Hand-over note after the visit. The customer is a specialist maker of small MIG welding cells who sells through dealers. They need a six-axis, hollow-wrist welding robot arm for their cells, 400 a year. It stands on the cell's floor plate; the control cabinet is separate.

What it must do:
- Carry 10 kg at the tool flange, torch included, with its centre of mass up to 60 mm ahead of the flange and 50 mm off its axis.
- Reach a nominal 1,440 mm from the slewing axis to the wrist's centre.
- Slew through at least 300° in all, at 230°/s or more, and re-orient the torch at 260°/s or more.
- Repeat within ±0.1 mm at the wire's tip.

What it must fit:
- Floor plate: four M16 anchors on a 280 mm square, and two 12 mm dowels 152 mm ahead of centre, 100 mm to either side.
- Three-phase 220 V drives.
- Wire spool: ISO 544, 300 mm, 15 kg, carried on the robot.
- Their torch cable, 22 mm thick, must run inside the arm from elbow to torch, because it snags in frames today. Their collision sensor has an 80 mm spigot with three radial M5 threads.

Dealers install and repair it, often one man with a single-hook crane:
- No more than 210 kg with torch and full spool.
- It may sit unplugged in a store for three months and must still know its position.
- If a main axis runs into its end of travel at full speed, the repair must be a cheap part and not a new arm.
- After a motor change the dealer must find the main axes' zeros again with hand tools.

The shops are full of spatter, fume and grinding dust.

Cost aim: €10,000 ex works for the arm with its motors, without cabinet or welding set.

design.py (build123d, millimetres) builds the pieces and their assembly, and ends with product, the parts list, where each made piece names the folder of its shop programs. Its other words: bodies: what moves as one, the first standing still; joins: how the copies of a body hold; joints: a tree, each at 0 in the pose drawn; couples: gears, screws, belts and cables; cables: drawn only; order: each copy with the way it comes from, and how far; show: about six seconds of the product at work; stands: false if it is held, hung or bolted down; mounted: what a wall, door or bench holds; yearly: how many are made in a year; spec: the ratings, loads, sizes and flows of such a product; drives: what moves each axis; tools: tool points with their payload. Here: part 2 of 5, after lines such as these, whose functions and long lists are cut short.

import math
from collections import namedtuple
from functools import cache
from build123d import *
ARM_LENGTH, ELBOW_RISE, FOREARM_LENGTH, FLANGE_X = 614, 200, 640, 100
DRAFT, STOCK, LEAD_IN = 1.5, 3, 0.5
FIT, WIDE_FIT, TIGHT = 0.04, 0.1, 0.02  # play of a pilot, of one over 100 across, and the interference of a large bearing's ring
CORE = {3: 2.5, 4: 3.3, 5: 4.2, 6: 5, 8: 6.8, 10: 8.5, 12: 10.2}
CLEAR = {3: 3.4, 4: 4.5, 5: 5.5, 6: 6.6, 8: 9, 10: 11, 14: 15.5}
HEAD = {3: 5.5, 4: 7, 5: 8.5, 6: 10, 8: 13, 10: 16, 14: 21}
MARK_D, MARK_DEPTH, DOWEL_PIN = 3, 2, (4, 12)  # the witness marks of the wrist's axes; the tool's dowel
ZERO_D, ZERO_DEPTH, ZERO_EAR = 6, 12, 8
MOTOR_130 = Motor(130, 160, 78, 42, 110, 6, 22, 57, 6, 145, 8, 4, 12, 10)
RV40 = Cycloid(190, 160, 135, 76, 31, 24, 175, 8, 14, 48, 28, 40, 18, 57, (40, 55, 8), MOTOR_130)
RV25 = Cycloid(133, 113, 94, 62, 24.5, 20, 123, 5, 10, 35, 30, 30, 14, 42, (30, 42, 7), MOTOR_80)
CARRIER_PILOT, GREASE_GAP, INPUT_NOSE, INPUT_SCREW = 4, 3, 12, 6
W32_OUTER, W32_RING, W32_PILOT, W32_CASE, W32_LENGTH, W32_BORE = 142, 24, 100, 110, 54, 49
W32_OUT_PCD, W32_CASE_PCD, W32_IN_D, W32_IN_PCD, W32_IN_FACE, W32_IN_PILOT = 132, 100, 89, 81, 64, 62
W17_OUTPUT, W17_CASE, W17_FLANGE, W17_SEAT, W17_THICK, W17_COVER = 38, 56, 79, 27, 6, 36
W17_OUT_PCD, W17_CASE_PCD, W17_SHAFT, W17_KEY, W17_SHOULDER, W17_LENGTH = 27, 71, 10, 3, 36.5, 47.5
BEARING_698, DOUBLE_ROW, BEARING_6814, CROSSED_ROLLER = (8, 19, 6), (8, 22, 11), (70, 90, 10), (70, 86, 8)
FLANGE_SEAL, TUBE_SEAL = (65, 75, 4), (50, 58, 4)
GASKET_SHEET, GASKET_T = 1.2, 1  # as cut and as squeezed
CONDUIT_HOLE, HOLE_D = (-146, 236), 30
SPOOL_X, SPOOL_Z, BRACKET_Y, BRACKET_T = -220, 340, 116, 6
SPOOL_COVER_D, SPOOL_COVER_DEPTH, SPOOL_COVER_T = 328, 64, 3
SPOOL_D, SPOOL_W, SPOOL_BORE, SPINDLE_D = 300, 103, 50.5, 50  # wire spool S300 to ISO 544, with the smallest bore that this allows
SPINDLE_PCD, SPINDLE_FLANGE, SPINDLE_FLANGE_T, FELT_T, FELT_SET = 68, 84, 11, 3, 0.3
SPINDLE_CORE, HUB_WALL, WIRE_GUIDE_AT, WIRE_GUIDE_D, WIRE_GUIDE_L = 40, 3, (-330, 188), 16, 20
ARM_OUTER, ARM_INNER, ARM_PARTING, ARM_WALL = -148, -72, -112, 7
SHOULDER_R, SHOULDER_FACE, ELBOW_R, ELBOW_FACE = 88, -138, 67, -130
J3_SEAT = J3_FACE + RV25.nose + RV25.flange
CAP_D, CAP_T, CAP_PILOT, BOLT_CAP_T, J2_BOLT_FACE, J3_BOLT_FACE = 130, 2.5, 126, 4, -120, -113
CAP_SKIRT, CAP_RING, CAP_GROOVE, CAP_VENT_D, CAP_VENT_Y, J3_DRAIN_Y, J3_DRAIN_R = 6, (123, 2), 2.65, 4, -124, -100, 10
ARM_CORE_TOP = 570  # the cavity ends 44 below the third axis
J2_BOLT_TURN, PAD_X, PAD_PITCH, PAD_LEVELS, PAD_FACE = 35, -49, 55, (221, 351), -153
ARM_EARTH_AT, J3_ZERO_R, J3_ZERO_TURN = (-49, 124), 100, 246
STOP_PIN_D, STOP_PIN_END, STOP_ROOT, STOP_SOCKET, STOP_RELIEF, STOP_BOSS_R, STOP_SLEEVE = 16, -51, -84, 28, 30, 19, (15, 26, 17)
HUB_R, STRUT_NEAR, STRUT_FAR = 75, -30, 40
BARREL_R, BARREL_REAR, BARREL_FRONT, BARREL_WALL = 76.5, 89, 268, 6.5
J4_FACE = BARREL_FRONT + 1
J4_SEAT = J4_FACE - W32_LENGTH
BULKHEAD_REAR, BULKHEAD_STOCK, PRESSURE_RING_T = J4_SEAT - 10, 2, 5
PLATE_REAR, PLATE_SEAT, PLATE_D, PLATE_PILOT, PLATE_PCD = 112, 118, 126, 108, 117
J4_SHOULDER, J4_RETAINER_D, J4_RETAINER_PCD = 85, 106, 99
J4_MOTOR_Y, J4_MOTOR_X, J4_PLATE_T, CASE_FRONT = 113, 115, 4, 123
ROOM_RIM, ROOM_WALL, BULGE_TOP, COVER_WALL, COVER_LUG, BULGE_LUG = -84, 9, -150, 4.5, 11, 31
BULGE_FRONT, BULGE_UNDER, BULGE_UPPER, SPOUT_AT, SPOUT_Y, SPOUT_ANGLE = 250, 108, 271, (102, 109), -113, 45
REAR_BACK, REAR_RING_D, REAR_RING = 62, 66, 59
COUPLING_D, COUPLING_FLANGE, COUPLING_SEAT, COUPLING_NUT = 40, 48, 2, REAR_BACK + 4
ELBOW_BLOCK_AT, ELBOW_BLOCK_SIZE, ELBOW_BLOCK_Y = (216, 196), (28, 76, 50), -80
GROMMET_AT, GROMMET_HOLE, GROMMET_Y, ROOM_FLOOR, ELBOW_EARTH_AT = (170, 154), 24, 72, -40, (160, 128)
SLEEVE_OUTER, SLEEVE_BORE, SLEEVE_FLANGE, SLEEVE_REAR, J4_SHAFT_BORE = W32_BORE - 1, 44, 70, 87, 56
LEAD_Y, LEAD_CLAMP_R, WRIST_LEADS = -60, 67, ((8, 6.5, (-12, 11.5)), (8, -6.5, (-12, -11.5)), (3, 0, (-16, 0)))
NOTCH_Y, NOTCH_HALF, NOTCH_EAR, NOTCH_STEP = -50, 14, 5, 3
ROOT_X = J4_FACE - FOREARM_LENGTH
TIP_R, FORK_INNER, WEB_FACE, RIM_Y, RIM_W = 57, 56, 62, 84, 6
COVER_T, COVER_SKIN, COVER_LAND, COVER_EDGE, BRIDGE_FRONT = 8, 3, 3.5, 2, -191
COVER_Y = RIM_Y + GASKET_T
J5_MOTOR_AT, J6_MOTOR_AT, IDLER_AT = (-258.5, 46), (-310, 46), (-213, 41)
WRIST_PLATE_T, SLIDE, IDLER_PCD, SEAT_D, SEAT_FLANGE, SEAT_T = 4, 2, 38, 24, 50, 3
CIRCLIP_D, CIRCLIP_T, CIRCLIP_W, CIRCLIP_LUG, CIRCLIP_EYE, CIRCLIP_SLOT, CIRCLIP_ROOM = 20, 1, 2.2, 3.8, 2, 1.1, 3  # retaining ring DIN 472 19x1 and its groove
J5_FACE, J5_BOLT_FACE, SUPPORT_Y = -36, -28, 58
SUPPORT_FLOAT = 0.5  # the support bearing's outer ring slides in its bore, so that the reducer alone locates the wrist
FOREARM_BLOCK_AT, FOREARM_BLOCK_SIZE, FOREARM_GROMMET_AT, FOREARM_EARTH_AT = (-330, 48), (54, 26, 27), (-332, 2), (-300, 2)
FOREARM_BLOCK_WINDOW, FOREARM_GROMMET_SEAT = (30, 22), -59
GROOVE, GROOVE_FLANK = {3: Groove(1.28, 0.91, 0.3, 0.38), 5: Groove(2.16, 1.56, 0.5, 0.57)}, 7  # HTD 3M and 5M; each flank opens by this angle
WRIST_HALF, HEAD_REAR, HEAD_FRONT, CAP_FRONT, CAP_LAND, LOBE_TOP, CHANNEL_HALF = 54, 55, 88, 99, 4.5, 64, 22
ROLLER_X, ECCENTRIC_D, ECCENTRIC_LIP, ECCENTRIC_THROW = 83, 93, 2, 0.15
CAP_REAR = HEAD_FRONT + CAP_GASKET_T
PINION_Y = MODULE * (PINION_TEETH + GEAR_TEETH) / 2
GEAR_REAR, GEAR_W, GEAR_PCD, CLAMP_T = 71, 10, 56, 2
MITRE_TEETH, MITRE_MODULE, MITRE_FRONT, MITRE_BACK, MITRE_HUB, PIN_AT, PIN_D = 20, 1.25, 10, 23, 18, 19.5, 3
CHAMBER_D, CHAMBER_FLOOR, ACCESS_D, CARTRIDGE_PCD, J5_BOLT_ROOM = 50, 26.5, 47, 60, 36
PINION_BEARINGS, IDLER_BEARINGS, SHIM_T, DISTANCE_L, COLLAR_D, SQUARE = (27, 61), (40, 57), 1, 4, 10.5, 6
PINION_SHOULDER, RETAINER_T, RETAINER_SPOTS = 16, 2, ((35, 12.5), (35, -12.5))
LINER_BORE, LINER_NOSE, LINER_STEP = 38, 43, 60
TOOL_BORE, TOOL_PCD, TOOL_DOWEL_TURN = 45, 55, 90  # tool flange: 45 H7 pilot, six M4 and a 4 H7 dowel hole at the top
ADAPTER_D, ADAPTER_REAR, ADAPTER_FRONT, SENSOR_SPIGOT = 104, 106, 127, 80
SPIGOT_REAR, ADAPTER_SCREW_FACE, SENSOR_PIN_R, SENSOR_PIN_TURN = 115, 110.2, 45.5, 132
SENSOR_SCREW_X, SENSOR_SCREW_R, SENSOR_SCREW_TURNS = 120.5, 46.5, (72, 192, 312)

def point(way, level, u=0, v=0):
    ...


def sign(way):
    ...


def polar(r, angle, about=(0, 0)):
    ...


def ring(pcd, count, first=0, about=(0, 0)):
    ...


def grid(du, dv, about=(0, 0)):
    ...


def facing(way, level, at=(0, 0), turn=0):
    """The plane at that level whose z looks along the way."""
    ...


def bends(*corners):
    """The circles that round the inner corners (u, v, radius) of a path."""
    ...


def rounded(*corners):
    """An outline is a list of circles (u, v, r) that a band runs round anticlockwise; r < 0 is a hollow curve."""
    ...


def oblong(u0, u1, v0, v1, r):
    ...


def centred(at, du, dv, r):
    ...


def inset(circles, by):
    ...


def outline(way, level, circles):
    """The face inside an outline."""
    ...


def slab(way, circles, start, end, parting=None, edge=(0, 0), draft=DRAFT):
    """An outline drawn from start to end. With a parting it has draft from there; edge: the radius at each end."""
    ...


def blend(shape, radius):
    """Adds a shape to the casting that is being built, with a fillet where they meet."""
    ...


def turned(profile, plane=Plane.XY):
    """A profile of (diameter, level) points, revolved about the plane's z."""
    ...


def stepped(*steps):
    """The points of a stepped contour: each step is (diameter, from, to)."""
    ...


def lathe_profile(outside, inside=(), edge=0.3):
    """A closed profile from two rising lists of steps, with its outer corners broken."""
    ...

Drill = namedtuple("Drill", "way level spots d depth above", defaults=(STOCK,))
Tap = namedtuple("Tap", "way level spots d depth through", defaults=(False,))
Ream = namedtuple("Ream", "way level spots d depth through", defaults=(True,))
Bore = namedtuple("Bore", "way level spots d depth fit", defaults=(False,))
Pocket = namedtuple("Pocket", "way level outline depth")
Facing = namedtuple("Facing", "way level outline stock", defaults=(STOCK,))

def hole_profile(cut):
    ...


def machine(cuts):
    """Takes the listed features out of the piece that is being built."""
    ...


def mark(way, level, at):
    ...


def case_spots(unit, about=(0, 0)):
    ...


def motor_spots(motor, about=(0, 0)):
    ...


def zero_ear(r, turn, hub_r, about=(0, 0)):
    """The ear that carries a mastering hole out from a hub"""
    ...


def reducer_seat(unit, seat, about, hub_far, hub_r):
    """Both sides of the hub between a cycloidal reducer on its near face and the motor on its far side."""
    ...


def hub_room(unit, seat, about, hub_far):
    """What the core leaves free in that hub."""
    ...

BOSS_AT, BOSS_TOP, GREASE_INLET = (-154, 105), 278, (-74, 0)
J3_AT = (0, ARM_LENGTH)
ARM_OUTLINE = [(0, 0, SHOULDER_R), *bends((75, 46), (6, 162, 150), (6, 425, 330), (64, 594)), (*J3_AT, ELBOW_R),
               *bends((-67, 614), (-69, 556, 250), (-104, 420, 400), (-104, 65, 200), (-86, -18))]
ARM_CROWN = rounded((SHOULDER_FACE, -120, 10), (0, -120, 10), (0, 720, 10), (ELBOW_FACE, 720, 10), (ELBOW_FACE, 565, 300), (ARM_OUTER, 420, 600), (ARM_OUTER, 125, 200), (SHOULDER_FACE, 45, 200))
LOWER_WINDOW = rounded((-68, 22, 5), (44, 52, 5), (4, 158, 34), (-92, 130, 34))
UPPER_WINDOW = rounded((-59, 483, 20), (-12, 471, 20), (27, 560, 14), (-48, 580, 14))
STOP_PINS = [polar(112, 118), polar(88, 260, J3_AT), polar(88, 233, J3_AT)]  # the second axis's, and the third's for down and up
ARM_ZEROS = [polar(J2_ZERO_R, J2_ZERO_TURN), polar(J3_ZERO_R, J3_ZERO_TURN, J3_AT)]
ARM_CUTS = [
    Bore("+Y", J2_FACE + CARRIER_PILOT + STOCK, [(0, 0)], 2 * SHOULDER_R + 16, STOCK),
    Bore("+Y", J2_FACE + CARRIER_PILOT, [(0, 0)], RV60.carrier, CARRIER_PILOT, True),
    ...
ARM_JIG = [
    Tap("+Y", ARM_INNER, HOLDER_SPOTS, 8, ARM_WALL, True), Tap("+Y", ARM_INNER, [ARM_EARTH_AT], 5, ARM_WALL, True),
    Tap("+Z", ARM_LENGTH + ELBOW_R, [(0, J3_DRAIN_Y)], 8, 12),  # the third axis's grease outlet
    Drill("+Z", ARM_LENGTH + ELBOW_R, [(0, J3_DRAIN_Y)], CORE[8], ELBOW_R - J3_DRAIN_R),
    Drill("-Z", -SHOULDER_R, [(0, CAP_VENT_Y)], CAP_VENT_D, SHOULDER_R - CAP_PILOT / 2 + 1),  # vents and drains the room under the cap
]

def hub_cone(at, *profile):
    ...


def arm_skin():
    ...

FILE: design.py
@cache
def arm_core():
    """The harness's way from window to window, and the arch under the hood."""
    middle = sum(PAD_LEVELS) / 2
    with BuildPart() as core:
        add(slab("Y", inset(ARM_OUTLINE, ARM_WALL), ARM_OUTER, ARM_INNER - ARM_WALL, ARM_PARTING, (0, 5)))
        add(slab("X", inset(ARM_CROWN, ARM_WALL), -150, 150), mode=Mode.INTERSECT)
        split(bisect_by=Plane.XY.offset(ARM_CORE_TOP), keep=Keep.BOTTOM)
        add([slab("Y", window, ARM_OUTER - 25, ARM_PARTING, ARM_PARTING) for window in (LOWER_WINDOW, UPPER_WINDOW)])
        add(slab("Z", [(PAD_X, ARM_OUTER + 30, 43)], middle - 53, middle + 53) & slab("Z", oblong(-100, 0, -200, ARM_OUTER + 12, 1), 0, ARM_LENGTH))
        add(hub_cone((0, 0), (168, SHOULDER_FACE), (206, ARM_PARTING), (240, ARM_INNER)), mode=Mode.SUBTRACT)
        add(hub_cone(J3_AT, (78, ELBOW_FACE - 1), (168, -96), (184, ARM_INNER)), mode=Mode.SUBTRACT)
        for pins, zero in zip((STOP_PINS[:1], STOP_PINS[1:]), ARM_ZEROS):
            add(slab("Y", [*[(*at, STOP_BOSS_R) for at in pins], (*zero, ZERO_EAR)], STOP_ROOT - STOP_SOCKET + 0.5, ARM_INNER, edge=(4, 0)), mode=Mode.SUBTRACT)
    return core.part


def make_lower_arm():
    with BuildPart() as arm:
        add(arm_skin())
        add(arm_core(), mode=Mode.SUBTRACT)
        machine(ARM_CUTS + ARM_JIG)
    return arm.part


# ================================================================ elbow housing, from the third axis
J4_AT, J4_MOTOR_AT = (0, ELBOW_RISE), (J4_MOTOR_Y, ELBOW_RISE)
STRUT = [(0, 0, HUB_R - 1), *bends((-30, -68), (5, -82, 40), (56, -82, 30), (262, 124, 26), (262, 200, 26), (102, 200, 26), (102, 94, 34), (-10, 94, 26), (-60, 44))]
BELT_CASE = [(*J4_AT, BARREL_R), (J4_MOTOR_Y + 24, ELBOW_RISE - 30, 24), (J4_MOTOR_Y + 24, ELBOW_RISE + 30, 24)]
BULGE = rounded((SPOUT_AT[0], BULGE_UNDER, 44), (BULGE_FRONT, BULGE_UNDER, 48), (BULGE_FRONT, BULGE_UPPER, 50), (SPOUT_AT[0], BULGE_UPPER, 44))
BULGE_SPOTS = [(147, 264), (186, 264), (243, 213), (243, 173), (185, 115), (109, 168)]
BULGE_SIDES = (90, 90, 0, 0, 270, 180)
REAR_SPOTS = [*(polar(70, a, J4_AT) for a in (90, 150, 210, 270)), (J4_MOTOR_Y + 41, ELBOW_RISE + 24), (J4_MOTOR_Y + 41, ELBOW_RISE - 24)]
STOP_R, STOP_TURNS = 84, (0, 78)
STOP_SPOTS = [polar(STOP_R, turn) for turn in STOP_TURNS]
FEEDER_PADS, FEEDER_TOP = (133, 204), ELBOW_RISE + 80
PLATE_SPOTS = [polar(PLATE_PCD / 2, a, J4_AT) for a in (60, 120, 240, 300)]
J4_PLATE_SPOTS = grid(40, 76, J4_MOTOR_AT)
ELBOW_BLOCK_SPOTS = [(ELBOW_BLOCK_AT[0], ELBOW_BLOCK_AT[1] + dv) for dv in (-32, 32)]
ELBOW_CUTS = [
    *reducer_seat(RV25, J3_SEAT, (0, 0), STRUT_FAR, HUB_R),
    Bore("-Y", J3_SEAT - STOCK, STOP_SPOTS, 42, STOCK),
    Tap("-Y", J3_SEAT, STOP_SPOTS, 10, 19),
    Ream("-Y", J3_SEAT + 1, [polar(J3_ZERO_R, J3_ZERO_TURN)], ZERO_D, -J3_SEAT),
    Facing("-Y", ROOM_RIM, inset(BULGE, -5)),
    Tap("-Y", ROOM_RIM, BULGE_SPOTS, 4, 10),
    Pocket("-Y", ELBOW_BLOCK_Y - 2, centred(ELBOW_BLOCK_AT, 32, 82, 7), 2),
    Tap("-Y", ELBOW_BLOCK_Y, ELBOW_BLOCK_SPOTS, 4, 9),
    Tap("-Y", ROOM_FLOOR, [ELBOW_EARTH_AT], 5, 10),
    Facing("+X", BARREL_FRONT, [(*J4_AT, BARREL_R + 4)]),
    Bore("+X", BARREL_FRONT, [J4_AT], W32_OUTER + 2, 32),
    Bore("+X", J4_SEAT + 6, [J4_AT], W32_CASE + 8, 3),
    Bore("+X", J4_SEAT + 3, [J4_AT], W32_CASE, 3, True),
    Bore("+X", J4_SEAT, [J4_AT], W32_IN_D + 2, J4_SEAT - BULKHEAD_REAR + 1),
    Drill("+X", J4_SEAT, ring(W32_CASE_PCD, 12, 15, J4_AT), CLEAR[4], J4_SEAT - BULKHEAD_REAR + 1),
    Facing("-X", BARREL_REAR, inset(BELT_CASE, -5)),
    Tap("-X", BARREL_REAR, REAR_SPOTS, 4, 10),
    Bore("-X", PLATE_SEAT - 2, [J4_AT], PLATE_D + 2, 2),
    Bore("-X", PLATE_SEAT, [J4_AT], PLATE_PILOT, 14, True),
    Tap("-X", PLATE_SEAT, PLATE_SPOTS, 4, 9.5),
    Pocket("-X", J4_MOTOR_X - 2, centred((J4_MOTOR_Y - 1, ELBOW_RISE), 72, 90, 10), 2),
    Tap("-X", J4_MOTOR_X, J4_PLATE_SPOTS, 4, CASE_FRONT + 1.5 - J4_MOTOR_X, True),
    *[Facing("+Z", FEEDER_TOP, centred((x, 0), 32, 90, 2), 2.5) for x in FEEDER_PADS],
    Tap("+Z", FEEDER_TOP, [(x, y) for x in FEEDER_PADS for y in (-30, 30)], 6, 8),
]
BULKHEAD_FACE = Bore("-X", BULKHEAD_REAR - BULKHEAD_STOCK, [J4_AT], PLATE_PILOT - 0.4, BULKHEAD_STOCK)  # under the fourth reducer's screws
ELBOW_JIG = [mark("-Z", ELBOW_RISE - BARREL_R, (BARREL_FRONT - 5, 0))]


def stop_boss(turn):
    """It runs into the hub in a hollow curve on each side."""
    before, after = ([(*polar(HUB_R + 7, turn + side), -6), (*polar(HUB_R - 9, turn + side), 8)] for side in (-13.5, 13.5))
    return [(*polar(STOP_R, turn), 13), *after, *before[::-1]]


@cache
def elbow_skin():
    with BuildPart() as elbow:
        add(slab("Y", STRUT, STRUT_NEAR, STRUT_FAR - 1, 0, (20, 6)))
        blend(slab("Y", [(0, 0, HUB_R + 1)], J3_SEAT - STOCK, STRUT_FAR, 0), 6)
        add(slab("X", [(*J4_AT, BARREL_R)], CASE_FRONT - 5, BARREL_FRONT + STOCK))
        add(slab("X", BELT_CASE, BARREL_REAR - STOCK, CASE_FRONT + 4) & slab("Y", oblong(60, CASE_FRONT + 3, 100, 300, 6), -200, 200, 0, draft=1))
        blend(slab("Y", inset(BULGE, -2), ROOM_RIM - STOCK, 0, 0), 6)
        add([slab("Y", stop_boss(turn), J3_SEAT - STOCK, 0, 0) for turn in STOP_TURNS])
        add(slab("Y", zero_ear(J3_ZERO_R, J3_ZERO_TURN, HUB_R), J3_SEAT + 1, 0, 0, draft=1))
        add(slab("Y", oblong(-50, 10, 40, 101, 2), -26, 30, 0, draft=1))
        add(slab("Y", oblong(-78, -60, -46, 46, 2), -24, 30, 0, draft=1))
        blend([slab("Y", oblong(x - 13, x + 13, 250, FEEDER_TOP + 2.5, 4), -42, 42, 0, (3, 3), 1) for x in FEEDER_PADS], 2.5)
        loft([outline("Y", STRUT_NEAR + 2, rounded((108, 62, 5), (179, 62, 5), (182, 125, 5), (108, 125, 5))),
              outline("Y", -72, rounded((128, 72, 3), (143, 72, 3), (146, 125, 3), (128, 125, 3)))], ruled=True)  # gusset under the cable room
        add(slab("Y", [(*GROMMET_AT, 19)], 0, GROMMET_Y, 0, (0, 2)))
    return elbow.part


def strut_pocket():
    """Lightens the strut from its far side."""
    edge = rounded((84, -28, 8), (196, 84, 8), (204, 110, 8), (122, 110, 8), (112, 78, 8), (50, 78, 8), (88, 30, 30))
    return slab("Y", inset(edge, -0.5), STRUT_NEAR + 10, STRUT_FAR + 16, STRUT_FAR + 16, (4, 0), 2)


@cache
def elbow_core():
    """The barrel, the belt case and the cable room"""
    inner, bulkhead = 2 * (BARREL_R - BARREL_WALL), BULKHEAD_REAR - BULKHEAD_STOCK
    steps = stepped((inner - 2, BARREL_REAR - 30, PLATE_SEAT - 2), (PLATE_PILOT - 2 * STOCK, PLATE_SEAT - 2, PLATE_SEAT + 13), (inner - 6, PLATE_SEAT + 13, bulkhead),
                    (W32_IN_D - 4, bulkhead, J4_SEAT + 6), (W32_OUTER - 4, J4_SEAT + 6, BARREL_FRONT + 30))
    with BuildPart() as room:
        add(slab("Y", inset(BULGE, ROOM_WALL), ROOM_RIM - 25, ROOM_FLOOR, 0))
        add(slab("X", [(*J4_AT, BARREL_R)], 80, 270), mode=Mode.SUBTRACT)
        add(slab("X", oblong(-80, 0, 90, 280, 1), 80, CASE_FRONT), mode=Mode.SUBTRACT)
        add([slab("Y", [(*at, 6.5)], ROOM_RIM - STOCK, -30) for at in BULGE_SPOTS], mode=Mode.SUBTRACT)
        add(slab("Y", centred(ELBOW_BLOCK_AT, 28, 78, 6), ELBOW_BLOCK_Y - 2, -30), mode=Mode.SUBTRACT)
    with BuildPart() as core:
        add(turned([(0, steps[0][1]), *steps, (0, steps[-1][1])], facing("+X", 0, J4_AT)))
        add(slab("X", inset(BELT_CASE, 6), BARREL_REAR - 30, J4_MOTOR_X - 2))
        add([slab("X", [(*at, 5.5)], BARREL_REAR - STOCK, PLATE_SEAT) for at in REAR_SPOTS], mode=Mode.SUBTRACT)
        add(slab("X", centred((J4_MOTOR_Y - 1, ELBOW_RISE), 65, 64, 6), J4_MOTOR_X - 3, CASE_FRONT + 6))
        add(room.part)
        add(slab("Y", oblong(134, 197, 162, 228, 10), -90, -30))
        add(slab("X", oblong(-LEAD_CLAMP_R - 2, -40, ELBOW_RISE - NOTCH_HALF, ELBOW_RISE + NOTCH_HALF, 3), PLATE_SEAT - 6, 140))
        add(slab("Y", [(*GROMMET_AT, GROMMET_HOLE / 2)], 30, GROMMET_Y + 15))
    return core.part


def make_elbow_housing():
    with BuildPart() as elbow:
        add(elbow_skin())
        add([elbow_core(), strut_pocket(), hub_room(RV25, J3_SEAT, (0, 0), STRUT_FAR)], mode=Mode.SUBTRACT)
        machine([*ELBOW_CUTS, BULKHEAD_FACE, *ELBOW_JIG])
    return elbow.part


# ---------------------------------------------------------------- the elbow's covers
BULGE_RIM = ROOM_RIM - GASKET_T
SPOUT = Plane(point("Y", SPOUT_Y, *SPOUT_AT), x_dir=(0, 1, 0), z_dir=point("Y", 0, *polar(-1, SPOUT_ANGLE)))
SIDE_COVER_CUTS = [
    Facing("+Y", BULGE_RIM, oblong(70, 264, 76, 280, 2), 2),
    Drill("+Y", BULGE_RIM, BULGE_SPOTS, CLEAR[4], BULGE_LUG + 1),
    *[Pocket("-Y", BULGE_TOP, [(*at, 4.5), (*polar(8, outward, at), 4.5)], BULGE_RIM - BULGE_LUG - BULGE_TOP) for at, outward in zip(BULGE_SPOTS, BULGE_SIDES)],
]


# Sections of the side cover: y, how far its sides have drawn in, half the spout's width, where the spout ends along its axis.
DOME = [(BULGE_RIM + 2, 0, 28.5, -14), (-97, 0.6, 27.9, -14), (-111, 1.7, 26.9, -14), (-126, 4.5, 24, -14), (-138, 10.5, 17.5, -10), (-146, 21, 12, 6), (BULGE_TOP, 36, 9, 26)]
DOME_ROOM = [(BULGE_RIM + 2, 0), (-97, 0.6), (-111, 1.7), (-125, 4.5), (-135.5, 10), (-142, 19), (BULGE_TOP + COVER_WALL, 33)]


def dome_corners(by):
    rear, front, under, upper = SPOUT_AT[0] + by, BULGE_FRONT - by, BULGE_UNDER + by, BULGE_UPPER - by
    return [(u, v, r - 0.7 * by) for u, v, r in ((front, under, 48), (front, upper, 50), (rear, upper, 44), (rear, under, 44))]


@cache
def side_cover_skin():
    def on_spout(along, across, radius):
        return (*polar(across, SPOUT_ANGLE + 90, polar(along, SPOUT_ANGLE, SPOUT_AT)), radius)

    wires = []
    for y, by, half, end in DOME:
        root = half + by * math.sqrt(2)
        spout = on_spout(root, half, 34), on_spout(end, half, 4), on_spout(end, -half, 4), on_spout(root - math.sqrt(2), -half, 34)
        wires.append(outline("Y", y, rounded(*dome_corners(by)[:3], *spout)).outer_wire())
    with BuildPart() as cover:
        add(Solid.make_loft(wires))
        split(bisect_by=SPOUT, keep=Keep.BOTTOM)
    return cover.part


@cache
def side_cover_core():
    with BuildPart() as core:
        add(Solid.make_loft([outline("Y", y, inset(rounded(*dome_corners(by)), COVER_WALL)).outer_wire() for y, by in DOME_ROOM]))
        add([slab("Y", [(*at, 8), (*polar(9, outward, at), 9)], BULGE_RIM + 10, BULGE_TOP) for at, outward in zip(BULGE_SPOTS, BULGE_SIDES)], mode=Mode.SUBTRACT)
        with Locations(SPOUT.offset(-12)):
            Cylinder(HOLE_D / 2, 54)
    return core.part


def make_elbow_side_cover():
    with BuildPart() as cover:
        add(side_cover_skin())
        add(side_cover_core(), mode=Mode.SUBTRACT)
        machine(SIDE_COVER_CUTS)
    return cover.part


REAR_RIM = BARREL_REAR - GASKET_T
REAR_COVER_CUTS = [
    Facing("+X", REAR_RIM, inset(BELT_CASE, -5), 2),
    Drill("+X", REAR_RIM, REAR_SPOTS, CLEAR[4], COVER_LUG + 1),
    Facing("-X", REAR_RING, [(*J4_AT, REAR_RING_D / 2 + 3)], 2),
    Bore("+X", COUPLING_NUT + 2, [J4_AT], 60, 2),
    Bore("-X", REAR_RING, [J4_AT], COUPLING_FLANGE + 0.5, COUPLING_SEAT),
    Bore("-X", REAR_RING + COUPLING_SEAT, [J4_AT], COUPLING_D + 0.2, 6),
    Bore("-X", REAR_BACK, REAR_SPOTS, 9, REAR_RIM - COVER_LUG - REAR_BACK),
]


@cache
def rear_cover_skin():
    with BuildPart() as cover:
        add(slab("X", BELT_CASE, REAR_BACK, REAR_RIM + 2, REAR_RIM + 2, (9, 0), 16))
        add(slab("X", [(*J4_AT, REAR_RING_D / 2 + 0.7)], REAR_RING - 2, REAR_BACK + 1, REAR_RIM, draft=8))
    return cover.part


@cache
def rear_cover_core():
    with BuildPart() as core:
        add(slab("X", inset(BELT_CASE, COVER_WALL), REAR_BACK + 4, REAR_RIM + 2, REAR_RIM + 2, (5, 0), 16))
        add([slab("X", [(*at, 6.5)], REAR_BACK, REAR_RIM + 3) for at in REAR_SPOTS], mode=Mode.SUBTRACT)
        add(slab("X", [(*J4_AT, 28)], REAR_BACK, COUPLING_NUT + 2, REAR_BACK, draft=10), mode=Mode.SUBTRACT)
        add(slab("X", [(*J4_AT, COUPLING_D / 2 - 3)], REAR_RING - 14, REAR_RIM))
    return core.part


def make_elbow_rear_cover():
    with BuildPart() as cover:
        add(rear_cover_skin())
        add(rear_cover_core(), mode=Mode.SUBTRACT)
        machine(REAR_COVER_CUTS)
    return cover.part


# ================================================================ forearm, from the fifth axis
def forearm_outline(drop=0):
    """The side covers' outline; the casting's lower edge drops below it."""
    return [(0, -drop / 2, TIP_R + drop / 2), *bends((7, 56.5), (-200, 82, 400), (ROOT_X + 1, 82, 26), (ROOT_X + 1, -24 - drop, 40), (-112, -24 - drop, 330), (-17, -54.5 - drop))]


COVER_SPOTS = [(-354, 72), (-270, 75), (-192, 74), (-105, 63), (-22, 53), (52, 0), (-35, -42), (-108, -22), (-193, -17), (-280, -17), (-351, -10)]
COVER_SIDES = (135, 90, 90, 84, 82, 0, 250, 260, 270, 270, 235)
FOREARM_BLOCK_SPOTS = [(FOREARM_BLOCK_AT[0] + du, FOREARM_BLOCK_AT[1]) for du in (-21, 21)]
BOSS_R, MOTOR_WINDOW = 5.5, (48, 43)
J5_SEAT = J5_FACE - W17_SEAT


def plate_spots(at):
    return [(at[0] - 30, at[1]), (at[0] + 30, at[1] + 13), (at[0] + 30, at[1] - 13)]


def motor_seat(way, at):
    return [Pocket(way, sign(way) * (WEB_FACE + 2), centred(at, 80, 45, 7), 2),
            Pocket(way, sign(way) * WEB_FACE, centred(at, *MOTOR_WINDOW, 6), WEB_FACE - FORK_INNER + 2),
            Tap(way, sign(way) * WEB_FACE, plate_spots(at), 4, WEB_FACE - FORK_INNER, True)]


FOREARM_CUTS = [
    *[cut for way in ("-Y", "+Y") for cut in (Facing(way, sign(way) * RIM_Y, inset(forearm_outline(), -12)), Tap(way, sign(way) * RIM_Y, COVER_SPOTS, 4, 9))],
    *motor_seat("-Y", J5_MOTOR_AT),
    Pocket("-Y", -WEB_FACE - 2, centred((FOREARM_BLOCK_AT[0] + 2, FOREARM_BLOCK_AT[1]), FOREARM_BLOCK_SIZE[0] + 8, FOREARM_BLOCK_SIZE[1] + 6, 6.5), 2),
    Pocket("-Y", -WEB_FACE, centred(FOREARM_BLOCK_AT, *FOREARM_BLOCK_WINDOW, 6.5), WEB_FACE - FORK_INNER + 2),
    Tap("-Y", -WEB_FACE, FOREARM_BLOCK_SPOTS, 4, 9, True),
    Bore("-Y", -WEB_FACE - 2, [FOREARM_GROMMET_AT], GROMMET_HOLE + 7, FOREARM_GROMMET_SEAT + WEB_FACE + 2),
    Bore("-Y", FOREARM_GROMMET_SEAT, [FOREARM_GROMMET_AT], GROMMET_HOLE, 12),
    Tap("-Y", -WEB_FACE - 2, [FOREARM_EARTH_AT], 5, 10),
    Bore("-Y", J5_SEAT - 2, [(0, 0)], W17_FLANGE + 3, 2),
    Bore("-Y", J5_SEAT, [(0, 0)], W17_CASE, 9, True),
    Tap("-Y", J5_SEAT, ring(W17_CASE_PCD, 8, 22.5), 4, -J5_SEAT - FORK_INNER, True),
    *motor_seat("+Y", J6_MOTOR_AT),
    Bore("+Y", WEB_FACE + 2, [IDLER_AT], SEAT_FLANGE + 2 * SLIDE, 2),
    Bore("+Y", WEB_FACE, [IDLER_AT], SEAT_D + 2 * SLIDE, WEB_FACE - FORK_INNER + 3),
    Tap("+Y", WEB_FACE, ring(IDLER_PCD, 3, 90, IDLER_AT), 4, 9),
    Bore("+Y", RIM_Y, [(0, 0)], BEARING_6814[1] + 4, RIM_Y - SUPPORT_Y - BEARING_6814[2]),
    Bore("+Y", SUPPORT_Y + BEARING_6814[2], [(0, 0)], BEARING_6814[1] + TIGHT, BEARING_6814[2] + SUPPORT_FLOAT, True),
    Bore("+Y", SUPPORT_Y - SUPPORT_FLOAT, [(0, 0)], 84, 4),
    Facing("-X", ROOT_X, oblong(-90, 90, -90, 90, 2)),
    Bore("-X", ROOT_X, [(0, 0)], W32_PILOT, 3, True),
    Bore("-X", ROOT_X + 3, [(0, 0)], SLEEVE_FLANGE, 3),
    Tap("-X", ROOT_X, ring(W32_OUT_PCD, 12, 15), 5, 12.5),
]
FOREARM_JIG = [mark("-Z", -83, (ROOT_X + 9, 0)), mark("+X", TIP_R + 5, (-WEB_FACE, 0))]


@cache
def forearm_skin():
    with BuildPart() as forearm:
        rim, belly = forearm_outline(), forearm_outline(9)
        loft([outline("Y", y, inset(shape, by)) for y, shape, by in ((-RIM_Y - STOCK, rim, 0), (-66, belly, -0.4), (0, belly, -1.6), (66, belly, -0.4), (RIM_Y + STOCK, rim, 0))], ruled=True)
        add(turned([(0, -STOCK), (152, -STOCK), (152, 16), (143, 28), (104, 62), (76, 96), (62, 122), (0, 122)], facing("+X", ROOT_X)))
        blend(slab("Y", oblong(ROOT_X + 1, ROOT_X + 18, -83, -60, 3), -16, 16, 0), 3)  # the lug for the fourth axis's mark
        for pad in (oblong(-177, -157, 60, 84, 3), oblong(-178, -158, -38, -20, 3), oblong(-9, 17, 45, 62, 3), oblong(50, 62, -7, 7, 3)):
            add(slab("Y", inset(pad, -1), -RIM_Y + 6, RIM_Y - 6, 0, draft=1))
        for side in (-1, 1):
            with BuildPart(mode=Mode.SUBTRACT):
                add(slab("Y", inset(rim, RIM_W), side * (WEB_FACE + 2), side * (RIM_Y + STOCK), side * 100, (2, 0)))
                add([slab("Y", [(*at, BOSS_R + 0.5)], side * WEB_FACE, side * (RIM_Y + STOCK), 0) for at in COVER_SPOTS], mode=Mode.SUBTRACT)
                add(slab("Y", [(0, 0, 43 if side < 0 else 54)], side * WEB_FACE, J5_SEAT - 2 if side < 0 else SUPPORT_Y + BEARING_6814[2] + 2, 0), mode=Mode.SUBTRACT)
    return forearm.part


@cache
def forearm_core():
    """The gap of the fork and the torch cable's way"""
    gap = rounded((-280, -60, 6), (-200, -95, 6), (90, -95, 6), (90, 110, 6), (BRIDGE_FRONT, 110, 6), (BRIDGE_FRONT, 17, 8), (-280, 17, 6))
    with BuildPart() as core:
        add(slab("Y", gap, -FORK_INNER, FORK_INNER, edge=(3, 3)))
        add(turned([(0, -30), (SLEEVE_OUTER, -30), (SLEEVE_OUTER, 18), (110, 18), (110, 42), (90, 60), (64, 94), (0, 94)], facing("+X", ROOT_X)) & slab("Y", oblong(-410, -270, -80, 17, 2), -60, 60))
        add(slab("X", [(0, 0, SLEEVE_OUTER / 2)], ROOT_X - 30, ROOT_X + 20))
        add(slab("Y", [(0, 0, W17_CASE / 2 - 3)], -RIM_Y - 15, -50))
        add(slab("Y", [(0, 0, 39)], 50, RIM_Y + 15))
    return core.part

@cache
def motor_bay():
    """It is walled off from the torch cable's way, and opens only under the gasketed covers"""
    with BuildPart() as core:
        add(slab("Y", oblong(-353, BRIDGE_FRONT - 6, 23, 77, 6), -FORK_INNER, FORK_INNER, edge=(3, 3)))
        for side, at in ((-1, J5_MOTOR_AT), (1, J6_MOTOR_AT)):
            add(slab("Y", inset(centred(at, *MOTOR_WINDOW, 8), STOCK), side * (FORK_INNER - 6), side * (RIM_Y + 15)))
    return core.part


def make_forearm():
    with BuildPart() as forearm:
        add(forearm_skin())
        add([forearm_core(), motor_bay()], mode=Mode.SUBTRACT)
        machine(FOREARM_CUTS + FOREARM_JIG)
    return forearm.part


def cover_cuts(side):
    out, under = ("+Y", "-Y")[::side]
    notches = [[(*at, 4.25), (*polar(10, outward, at), 4.25)] for at, outward in zip(COVER_SPOTS, COVER_SIDES)]
    return [Pocket(under, side * COVER_Y, inset(forearm_outline(), 13), COVER_T - COVER_SKIN),
            Drill(under, side * COVER_Y, COVER_SPOTS, CLEAR[4], COVER_LAND + 0.5),
            *[Pocket(out, side * (COVER_Y + COVER_T), notch, COVER_T - COVER_LAND) for notch in notches]]


def forearm_cover(side):
    with BuildPart() as cover:
        add(slab("Y", forearm_outline(), side * COVER_Y, side * (COVER_Y + COVER_T), edge=(0, COVER_EDGE)))
        machine(cover_cuts(side))
    return cover.part


def make_near_forearm_cover():
    return forearm_cover(-1)


def make_far_forearm_cover():
    return forearm_cover(1)


# ================================================================ wrist housing, from the fifth axis
def head_outline():
    lobe = [(*polar(1, 0), WRIST_HALF - 1), *bends((44, 31), (29, 46, 8), (25, LOBE_TOP - 0.5, 11), (0, LOBE_TOP, 60), (-25, LOBE_TOP - 0.5, 11), (-29, 46, 8), (-44, 31))]
    return lobe + [(-u, -v, r) for u, v, r in lobe]


CAP_SPOTS, ECCENTRIC_AT, ECCENTRIC_X = grid(30, 108), (0, ECCENTRIC_THROW), ROLLER_X - ECCENTRIC_LIP
PINION_AT, RETAINER_X = (PINION_Y, 0), PINION_BEARINGS[1] + BEARING_698[2]
RETAINER_OUTLINE = [(*PINION_AT, 9.8), *[(*at, 4) for at in RETAINER_SPOTS]]
# An inlet and an outlet for the grease of each gear chamber: place, the face's height, and the wall's depth.
WRIST_PORTS = (((GEAR_REAR + 4, 0), LOBE_TOP - 1, 25), ((0, PINION_Y), 42, 18))
WRIST_CUTS = [
    *[Facing(way, sign(way) * WRIST_HALF, [(0, 0, 50)], 2) for way in ("-Y", "+Y")],
    Bore("-Y", -WRIST_HALF, [(0, 0)], W17_CASE + 2, WRIST_HALF + J5_FACE - 1.5),
    Bore("-Y", J5_FACE - 1.5, [(0, 0)], W17_OUTPUT, 1.5, True),
    Drill("-Y", J5_FACE, ring(W17_OUT_PCD, 6, 30), CLEAR[5], -J5_FACE - CHANNEL_HALF + 1),
    Bore("+Y", WRIST_HALF, [(0, 0)], CHAMBER_D, WRIST_HALF - CHAMBER_FLOOR, True),
    Bore("+Y", CHAMBER_FLOOR, [(0, 0)], ACCESS_D, CHAMBER_FLOOR - CHANNEL_HALF + 1, True),
    Bore("+Y", -CHANNEL_HALF + 1, [(0, 0)], J5_BOLT_ROOM, 1 - CHANNEL_HALF - J5_BOLT_FACE),
    Tap("+Y", WRIST_HALF, ring(CARTRIDGE_PCD, 6, 30), 4, 9.5),
    Facing("+X", HEAD_FRONT, [(0, 0, 72)]),
    Bore("+X", HEAD_FRONT, [ECCENTRIC_AT], ECCENTRIC_D, HEAD_FRONT - ECCENTRIC_X, True),
    Bore("+X", ECCENTRIC_X, [(0, 0)], 80, ECCENTRIC_X - GEAR_REAR + 2),
    Bore("+X", GEAR_REAR - 2, [(0, 0)], TUBE_SEAL[1], TUBE_SEAL[2], True),
    Bore("+X", GEAR_REAR - 6, [(0, 0)], TUBE_SEAL[0] + 2, 12),
    Pocket("+X", HEAD_FRONT, inset(RETAINER_OUTLINE, -0.4), HEAD_FRONT - RETAINER_X),
    Bore("+X", RETAINER_X, [PINION_AT], BEARING_698[1], RETAINER_X - PINION_BEARINGS[0], True),
    Drill("+X", PINION_BEARINGS[0], [PINION_AT], PINION_SHOULDER, PINION_BEARINGS[0] - MITRE_BACK, 0),
    Tap("+X", RETAINER_X, RETAINER_SPOTS, 3, 7.5),
]
WRIST_JIG = [
    Tap("+X", HEAD_FRONT, CAP_SPOTS, 5, 12.5),
    *[cut for way in ("-Z", "+Z") for at, face, wall in WRIST_PORTS
      for cut in (Drill(way, sign(way) * (face + 0.5), [at], CORE[6], wall + 0.5), Tap(way, sign(way) * (face + 0.5), [at], 6, 9))],
    mark("-Y", -WRIST_HALF, (GEAR_REAR + 4, 0)),
]


@cache
def wrist_skin():
    cheek = [(0, 0, 43), *bends((-5, -43), (HEAD_REAR + 6, -51, 3), (HEAD_REAR + 6, 51, 3), (-5, 43))]
    head_side = rounded((HEAD_REAR - 2.8, -80, 2), (HEAD_FRONT + 3, -80, 2), (HEAD_FRONT + 3, 80, 2), (HEAD_REAR + 24, 80, 2), (HEAD_REAR - 2.8, 55, 2))  # the upper lobe slopes to the rear
    with BuildPart() as wrist:
        add(slab("Y", cheek, -WRIST_HALF, WRIST_HALF, 0, draft=1))
        add(slab("X", [(0, 0, WRIST_HALF - 0.5)], -50, HEAD_REAR + 8), mode=Mode.INTERSECT)
        add(slab("Y", [(0, 0, 42.5)], -WRIST_HALF - 2, WRIST_HALF + 2, 0, draft=1))
        blend(slab("X", head_outline(), HEAD_REAR - 3, HEAD_FRONT + 4, edge=(6, 0)) & slab("Y", head_side, -60, 60, 0, draft=1), 3)
    return wrist.part


@cache
def wrist_core():
    """The open channel in which the torch cable bends."""
    with BuildPart() as core:
        add(slab("Z", oblong(-70, HEAD_REAR - 1, -CHANNEL_HALF, CHANNEL_HALF, 12), -75, 75))
        add(slab("X", [(0, 0, 23)], HEAD_REAR - 10, HEAD_FRONT + 25))
    return core.part


def make_wrist_housing():
    with BuildPart() as wrist:
        add(wrist_skin())
        add(wrist_core(), mode=Mode.SUBTRACT)
        machine(WRIST_CUTS + WRIST_JIG)
    return wrist.part


# ================================================================ turned pieces: profiles along their own z
def lathe_piece(profile, cuts=()):
    with BuildPart() as piece:
        add(turned(profile))
        machine(cuts)
    return piece.part


# The first motor's flange lies between the reducer and the turret
GREASE_ROOM = RV40.length - RV40.nose - RV40.flange + GREASE_GAP
J1_SEAL = GREASE_ROOM + 2
MOTOR_FLANGE = lathe_profile([(RV40.outer - WIDE_FIT, 0, RV40.reach)], [
    (RV40.pilot, 0, GREASE_ROOM), (RV40.hub + 5, GREASE_ROOM, J1_SEAL), (RV40.seal[1], J1_SEAL, J1_SEAL + RV40.seal[2]),
    (MOTOR_130.spigot - 4, J1_SEAL + RV40.seal[2], RV40.reach - 7), (MOTOR_130.spigot, RV40.reach - 7, RV40.reach)], LEAD_IN)
MOTOR_FLANGE_CUTS = [
    Drill("+Z", RV40.reach, case_spots(RV40), CLEAR[8], RV40.reach + 0.5),
    Tap("+Z", RV40.reach, motor_spots(MOTOR_130), 8, 18),
    Tap("+Z", RV40.reach, [GREASE_INLET], 6, 10),
    Drill("+Z", RV40.reach, [GREASE_INLET], CORE[6], RV40.reach - GREASE_ROOM + 1),
]


def make_j1_motor_flange():
    return lathe_piece(MOTOR_FLANGE, MOTOR_FLANGE_CUTS)


# The hub's cap is pushed in on an O-ring and comes off with a suction cup; the room behind it is vented.
HUB_CAP = lathe_profile([(CAP_D, 0, CAP_T), (CAP_PILOT - WIDE_FIT, CAP_T, CAP_T + CAP_SKIRT)], [(0, 0, CAP_T), (CAP_PILOT - 8, CAP_T, CAP_T + CAP_SKIRT)], LEAD_IN)
CAP_RING_Z = CAP_T + CAP_SKIRT / 2
HUB_CAP_GROOVE = (CAP_RING[0], CAP_RING_Z - CAP_GROOVE / 2, CAP_RING_Z + CAP_GROOVE / 2)


def make_hub_cap():
    with BuildPart() as cap:
        add(turned(HUB_CAP))
        add(turned(lathe_profile([(CAP_D, *HUB_CAP_GROOVE[1:])], [HUB_CAP_GROOVE], 0)), mode=Mode.SUBTRACT)
    return cap.part


# The spool's spindle, from the floor of its cover
SPOOL_FLOOR = BRACKET_Y + BRACKET_T
SPINDLE_L = 2 * (SPOOL_COVER_DEPTH - SPOOL_COVER_T) + 0.6
SPINDLE_STEP = SPINDLE_FLANGE_T - HUB_WALL
SPINDLE = lathe_profile([(SPINDLE_FLANGE, 0, SPINDLE_STEP), (SPINDLE_CORE + WIDE_FIT, SPINDLE_STEP, SPINDLE_L)], edge=1)
# The wire is live: an acetal hub covers all of the earthed spindle and its screws that a spool or a loose turn could touch
SPOOL_HUB = lathe_profile([(SPINDLE_FLANGE + 2 * HUB_WALL, 0.2, SPINDLE_FLANGE_T), (SPINDLE_D, SPINDLE_FLANGE_T, SPINDLE_L - 0.2)],
                          [(SPINDLE_FLANGE + 0.4, 0.2, SPINDLE_STEP), (SPINDLE_CORE, SPINDLE_STEP, SPINDLE_L - 0.2)], 1)
SPINDLE_CUTS = [Tap("-Z", 0, ring(SPINDLE_PCD, 4), 6, SPINDLE_STEP, True), Tap("+Z", SPINDLE_L, [(0, 0)], 10, 22)]


def make_spool_spindle():
    return lathe_piece(SPINDLE, SPINDLE_CUTS)


def make_spool_hub():
    return lathe_piece(SPOOL_HUB)


STOP_PIN_L, STOP_COLLAR_FLOOR, STOP_COLLAR_L = 60, 4, 14
STOP_PIN = lathe_profile([(STOP_PIN_D + 2 * TIGHT, 0, STOP_PIN_L)], edge=LEAD_IN)
STOP_COLLAR = lathe_profile([(25, 0, STOP_COLLAR_L)], [(10.5, 0, STOP_COLLAR_FLOOR), (HEAD[10] + 1, STOP_COLLAR_FLOOR, STOP_COLLAR_L)], LEAD_IN)


def make_stop_pin():
    return lathe_piece(STOP_PIN)


def make_stop_collar():
    """It takes the third axis's stop pin, and spreads the blow over its boss."""
    return lathe_piece(STOP_COLLAR)


# The ring spreads the preload of the fourth reducer's screws over the bulkhead's milled face: 40 MPa
J4_CASE_SPOTS = ring(W32_CASE_PCD, 12, 15)
PRESSURE_RING = lathe_profile([(PLATE_PILOT - 0.8, 0, PRESSURE_RING_T)], [(W32_IN_D + 2, 0, PRESSURE_RING_T)])
PRESSURE_RING_CUTS = [Drill("+Z", PRESSURE_RING_T, J4_CASE_SPOTS, CLEAR[4], PRESSURE_RING_T + 0.5)]


def make_pressure_ring():
    return lathe_piece(PRESSURE_RING, PRESSURE_RING_CUTS)


# The fourth axis's fast shaft, from the strain-wave unit's input face to the rear
J4_INPUT, J4_PULLEY_PILOT = J4_FACE - W32_IN_FACE, 4.9
J4_SHAFT_SEAT = J4_INPUT - PLATE_REAR - BEARING_6814[2]
J4_SHAFT_END, J4_PULLEY_PCD = J4_INPUT - PLATE_REAR + J4_PULLEY_PILOT - 0.1, 63
J4_SHAFT = lathe_profile([(W32_IN_PILOT - FIT, -1.8, 0), (W32_IN_D, 0, 6), (73, 6, J4_SHAFT_SEAT), (BEARING_6814[0], J4_SHAFT_SEAT, J4_SHAFT_END)], [(J4_SHAFT_BORE, -1.8, J4_SHAFT_END)])
J4_SHAFT_CUTS = [Drill("-Z", 0, ring(W32_IN_PCD, 6), CLEAR[4], 6.5, 0.5), Tap("+Z", J4_SHAFT_END, ring(J4_PULLEY_PCD, 6), 3, 10)]


def make_j4_shaft():
    return lathe_piece(J4_SHAFT, J4_SHAFT_CUTS)


# The plate is of steel, so that the bearing keeps its fit when warm; the outer ring lies between its shoulder and a screwed retainer
J4_RETAINER_SPOTS = ring(J4_RETAINER_PCD, 6, 30)
BEARING_PLATE_T, BEARING_PLATE_L = PLATE_SEAT - PLATE_REAR, 13
BEARING_PLATE = lathe_profile([(PLATE_D, 0, BEARING_PLATE_T), (PLATE_PILOT - WIDE_FIT, BEARING_PLATE_T, BEARING_PLATE_L)], [(BEARING_6814[1] - TIGHT, 0, BEARING_6814[2]), (J4_SHOULDER, BEARING_6814[2], BEARING_PLATE_L)], LEAD_IN)
LEAD_NOTCH, LEAD_NOTCH_EARS = (oblong(-75, NOTCH_Y, -half, half, 4) for half in (NOTCH_HALF, NOTCH_HALF + NOTCH_EAR))
BEARING_PLATE_CUTS = [
    Pocket("+Z", BEARING_PLATE_L, LEAD_NOTCH_EARS, BEARING_PLATE_L - NOTCH_STEP),
    Pocket("+Z", NOTCH_STEP, LEAD_NOTCH, NOTCH_STEP + 0.5),
    Drill("+Z", BEARING_PLATE_T, [(y, z - ELBOW_RISE) for y, z in PLATE_SPOTS], CLEAR[4], BEARING_PLATE_T + 0.1),
    Tap("-Z", 0, J4_RETAINER_SPOTS, 3, 7.5),
]


def make_j4_bearing_plate():
    return lathe_piece(BEARING_PLATE, BEARING_PLATE_CUTS)


SLEEVE_L = J4_FACE + 6 - SLEEVE_REAR
SLEEVE = lathe_profile([(SLEEVE_FLANGE + 0.1, 0, 3), (SLEEVE_OUTER, 3, SLEEVE_L)], [(SLEEVE_BORE, 0, SLEEVE_L)], LEAD_IN)


def make_j4_sleeve():
    return lathe_piece(SLEEVE)


# The seat of the sixth axis's intermediate pulley slides on the forearm's web; its bearings lie between a shoulder and a retaining ring
SEAT_RING, SEAT_BEARINGS = IDLER_BEARINGS[0] - WEB_FACE, IDLER_BEARINGS[1] + BEARING_698[2] - WEB_FACE
SEAT_IN, SEAT_GROOVE = SEAT_RING - CIRCLIP_ROOM, (CIRCLIP_D, SEAT_RING - CIRCLIP_SLOT, SEAT_RING)
IDLER_SPOTS = ring(IDLER_PCD, 3, 90)
IDLER_SEAT = lathe_profile([(SEAT_D, SEAT_IN, 0), (SEAT_FLANGE, 0, SEAT_T)], [(BEARING_698[1] - TIGHT / 2, SEAT_IN, SEAT_BEARINGS), (16, SEAT_BEARINGS, SEAT_T)])


def slot(at, d=CLEAR[4]):
    return [(at[0] - SLIDE, at[1], d / 2), (at[0] + SLIDE, at[1], d / 2)]


IDLER_SEAT_CUTS = [Pocket("+Z", SEAT_T, slot(at), SEAT_T + 0.3) for at in IDLER_SPOTS]


def make_idler_seat():
    with BuildPart() as seat:
        add(lathe_piece(IDLER_SEAT, IDLER_SEAT_CUTS))
        add(turned(lathe_profile([SEAT_GROOVE], edge=0)), mode=Mode.SUBTRACT)
    return seat.part


# The bevel cartridge is the wrist's second trunnion, bedded in flange sealant; its z is the distance from the forearm's middle
SUPPORT_TOP = SUPPORT_Y + BEARING_6814[2]
BEVEL_BEARING = PINION_Y + MITRE_BACK + SHIM_T
CARTRIDGE_TOP, BEVEL_TOP = SUPPORT_TOP + 3, BEVEL_BEARING + DOUBLE_ROW[2]
CARTRIDGE = lathe_profile(
    [(CHAMBER_D - FIT, WRIST_HALF - 2, WRIST_HALF), (BEARING_6814[0] + TIGHT, WRIST_HALF, SUPPORT_TOP), (75, SUPPORT_TOP, CARTRIDGE_TOP), (28, CARTRIDGE_TOP, BEVEL_TOP + 1.4)],
    [(44, WRIST_HALF - 2, 58), (30, 58, BEVEL_BEARING), (DOUBLE_ROW[1] - TIGHT / 2, BEVEL_BEARING, BEVEL_TOP), (19, BEVEL_TOP, BEVEL_TOP + 1.4)])
CARTRIDGE_CUTS = [Drill("+Z", CARTRIDGE_TOP, ring(CARTRIDGE_PCD, 6, 30), CLEAR[4], CARTRIDGE_TOP - WRIST_HALF + 0.5)]


def make_bevel_cartridge():
    return lathe_piece(CARTRIDGE, CARTRIDGE_CUTS)


# The bevel shaft ends in a square that its pulley drives; retaining compound takes up the play
SHAFT_D = BEARING_698[0]
J6_PULLEY_Y = BEVEL_TOP + 2 * SHIM_T
BEVEL_SHAFT_END, SQUARE_FROM = J6_PULLEY_Y + 7, J6_PULLEY_Y - 0.3
BEVEL_SHAFT = lathe_profile([(SHAFT_D, PINION_Y + MITRE_FRONT, BEVEL_SHAFT_END - 0.1)])
BEVEL_SQUARE = centred((0, 0), SQUARE - FIT, SQUARE - FIT, 0.7)
BEVEL_SHAFT_CUTS = [Tap("+Z", BEVEL_SHAFT_END - 0.1, [(0, 0)], 3, 9), Drill("+X", SHAFT_D / 2, [(0, PINION_Y + PIN_AT)], PIN_D, SHAFT_D + 0.5)]


def make_bevel_shaft():
    with BuildPart() as bevel:
        add(lathe_piece(BEVEL_SHAFT, BEVEL_SHAFT_CUTS))
        with BuildSketch(Plane.XY.offset(SQUARE_FROM)):
            Circle(SHAFT_D)
            add(outline("Z", 0, BEVEL_SQUARE), mode=Mode.SUBTRACT)
        extrude(amount=BEVEL_SHAFT_END - SQUARE_FROM, mode=Mode.SUBTRACT)
    return bevel.part


# Shims and distance sleeve are ground to the length that sets the bevels' backlash, and the spacer so that the retainer nips both bearings
IDLER_SLEEVE_L = IDLER_BEARINGS[1] - IDLER_BEARINGS[0] - BEARING_698[2]
SHIM, DISTANCE_SLEEVE, IDLER_SLEEVE = (lathe_profile([(COLLAR_D, 0, length)], [(SHAFT_D + 0.2, 0, length)], 0) for length in (SHIM_T, DISTANCE_L, IDLER_SLEEVE_L))
SPACER_L = PINION_BEARINGS[1] - PINION_BEARINGS[0] - BEARING_698[2]
SPACER = lathe_profile([(BEARING_698[1] - FIT, 0, SPACER_L)], [(14, 0, SPACER_L)])


def make_shim():
    return lathe_piece(SHIM)


def make_distance_sleeve():
    return lathe_piece(DISTANCE_SLEEVE)


def make_idler_sleeve():
    return lathe_piece(IDLER_SLEEVE)


def make_bearing_spacer():
    return lathe_piece(SPACER)


# Turned by its notches, the eccentric ring moves the flange's gear toward the pinion; the cap then clamps it through the bearing
ECCENTRIC_L = HEAD_FRONT - ECCENTRIC_X - 0.2
ECCENTRIC = lathe_profile([(ECCENTRIC_D - FIT / 2, 0, ECCENTRIC_L)], [(CROSSED_ROLLER[1] - 5, 0, ECCENTRIC_L)], LEAD_IN)
ECCENTRIC_CUTS = [
    Bore("+Z", ECCENTRIC_L, [(0, -ECCENTRIC_THROW)], CROSSED_ROLLER[1], ECCENTRIC_L - ECCENTRIC_LIP, True),
    *[Pocket("+Z", ECCENTRIC_L, centred(at, 7, 12, 2.7), 1.5) for at in ring(ECCENTRIC_D - 3.5, 2, 90)],
]


def make_eccentric_ring():
    return lathe_piece(ECCENTRIC, ECCENTRIC_CUTS)


# The hollow tool flange; its z is the distance from the fifth axis. The bearing's seat is shorter than the narrowest inner ring, so that this is always clamped.
ROLLER_FRONT, ROLLER_SEAT = ROLLER_X + CROSSED_ROLLER[2], ROLLER_X + 0.3
GEAR_SCREW_FACE = FLANGE_X - 7
TOOL_FLANGE = lathe_profile([(TUBE_SEAL[0] - TIGHT / 2, HEAD_REAR + 1, ROLLER_SEAT), (CROSSED_ROLLER[0], ROLLER_SEAT, ROLLER_FRONT), (75, ROLLER_FRONT, ROLLER_FRONT + 2.5),
                             (FLANGE_SEAL[0], ROLLER_FRONT + 2.5, FLANGE_X)], [(LINER_NOSE, HEAD_REAR + 1, LINER_STEP), (TOOL_BORE, LINER_STEP, FLANGE_X)], LEAD_IN)
TOOL_FLANGE[:2] = [(TUBE_SEAL[0] - 2, HEAD_REAR + 1), (TUBE_SEAL[0] - TIGHT / 2, HEAD_REAR + 4)]  # a long lead-in, since the tube enters its seal against the lip
GEAR_SPOTS, TOOL_SPOTS, TOOL_DOWEL_AT = ring(GEAR_PCD, 6, 45), ring(TOOL_PCD, 6), polar(TOOL_PCD / 2, TOOL_DOWEL_TURN)
TOOL_FLANGE_CUTS = [
    Bore("+Z", FLANGE_X, GEAR_SPOTS, 6, FLANGE_X - GEAR_SCREW_FACE),
    Drill("+Z", GEAR_SCREW_FACE, GEAR_SPOTS, CLEAR[3], GEAR_SCREW_FACE - ROLLER_X + 0.5),
    Tap("+Z", FLANGE_X, TOOL_SPOTS, 4, 10.5),
    Ream("+Z", FLANGE_X, [TOOL_DOWEL_AT], DOWEL_PIN[0], DOWEL_PIN[1] / 2, False),
]


def make_tool_flange():
    return lathe_piece(TOOL_FLANGE, TOOL_FLANGE_CUTS)


# The liner keeps the torch cable off the flange's steel; it lies between the flange's step and the adapter's pilot
ADAPTER_PILOT = FLANGE_X - 3
LINER = lathe_profile([(LINER_NOSE - 0.2, HEAD_REAR, LINER_STEP), (TOOL_BORE - 0.2, LINER_STEP, ADAPTER_PILOT - 0.2)], [(LINER_BORE, HEAD_REAR, ADAPTER_PILOT - 0.2)], 0.8)


def make_flange_liner():
    return lathe_piece(LINER)


# The adapter insulates the torch. It is dowelled to the flange and to the sensor, and has no threads: its screws all end in metal.
ADAPTER_FLOOR, SENSOR_PIN_AT = SPIGOT_REAR - 0.5, polar(SENSOR_PIN_R, SENSOR_PIN_TURN)
ADAPTER = lathe_profile([(TOOL_BORE - FIT, ADAPTER_PILOT, FLANGE_X), (66, FLANGE_X, ADAPTER_REAR), (ADAPTER_D, ADAPTER_REAR, ADAPTER_FRONT)],
                        [(LINER_BORE, ADAPTER_PILOT, ADAPTER_FLOOR), (SENSOR_SPIGOT, ADAPTER_FLOOR, ADAPTER_FRONT)], LEAD_IN)
ADAPTER_CUTS = [
    Bore("+Z", ADAPTER_FLOOR, TOOL_SPOTS, 9.5, ADAPTER_FLOOR - ADAPTER_SCREW_FACE),
    Drill("+Z", ADAPTER_SCREW_FACE, TOOL_SPOTS, CLEAR[4], ADAPTER_SCREW_FACE - FLANGE_X + 0.5),
    Ream("+Z", ADAPTER_FLOOR, [TOOL_DOWEL_AT], DOWEL_PIN[0], ADAPTER_FLOOR - FLANGE_X + 0.5),
    Ream("+Z", ADAPTER_FRONT, [SENSOR_PIN_AT], DOWEL_PIN[0], ADAPTER_FRONT - ADAPTER_REAR + 0.5),
]
ADAPTER_JIG = [mark("-X", -ADAPTER_D / 2, (0, ADAPTER_REAR + 4))]
# One of the sensor's three screw holes, turned to face +x.
SENSOR_SCREW_CUTS = [
    Bore("+X", ADAPTER_D / 2, [(0, SENSOR_SCREW_X)], 9.5, ADAPTER_D / 2 - SENSOR_SCREW_R),
    Drill("+X", SENSOR_SCREW_R, [(0, SENSOR_SCREW_X)], CLEAR[5], SENSOR_SCREW_R - SENSOR_SPIGOT / 2 + 0.5),
]


def radial(r, turn, z):
    return Plane((*polar(r, turn), z), x_dir=(0, 0, 1), z_dir=(*polar(1, turn), 0))


def make_torch_adapter():
    with BuildPart() as adapter:
        add(lathe_piece(ADAPTER, ADAPTER_CUTS + ADAPTER_JIG))
        for cut in SENSOR_SCREW_CUTS:
            hole = turned(hole_profile(cut))
            add([radial(cut.level, turn, SENSOR_SCREW_X) * hole for turn in SENSOR_SCREW_TURNS], mode=Mode.SUBTRACT)
    return adapter.part


# ---------------------------------------------------------------- the wrist's cap, milled
WRIST_CAP_CUTS = [
    Bore("-X", CAP_REAR, [(0, 0)], CROSSED_ROLLER[1], ROLLER_FRONT - CAP_REAR, True),
    Bore("-X", ROLLER_FRONT, [(0, 0)], 80, 3),
    Bore("-X", ROLLER_FRONT + 3, [(0, 0)], FLANGE_SEAL[0] + 3, CAP_FRONT - ROLLER_FRONT - 2.5),
    Drill("-X", CAP_REAR, CAP_SPOTS, CLEAR[5], CAP_FRONT - CAP_REAR + 0.5),
    Bore("+X", CAP_FRONT, [(0, 0)], FLANGE_SEAL[1], FLANGE_SEAL[2], True),
    Bore("+X", CAP_FRONT, CAP_SPOTS, 9.5, CAP_FRONT - CAP_REAR - CAP_LAND),
]


def make_wrist_cap():
    with BuildPart() as cap:
        add(slab("X", head_outline(), CAP_REAR, CAP_FRONT, edge=(0, COVER_EDGE)))
        machine(WRIST_CAP_CUTS)
    return cap.part


# ================================================================ pulleys and gears
def tip_d(pulley):
    return round(pulley.teeth * pulley.pitch / math.pi - 2 * GROOVE[pulley.pitch].pitch_line, 2)
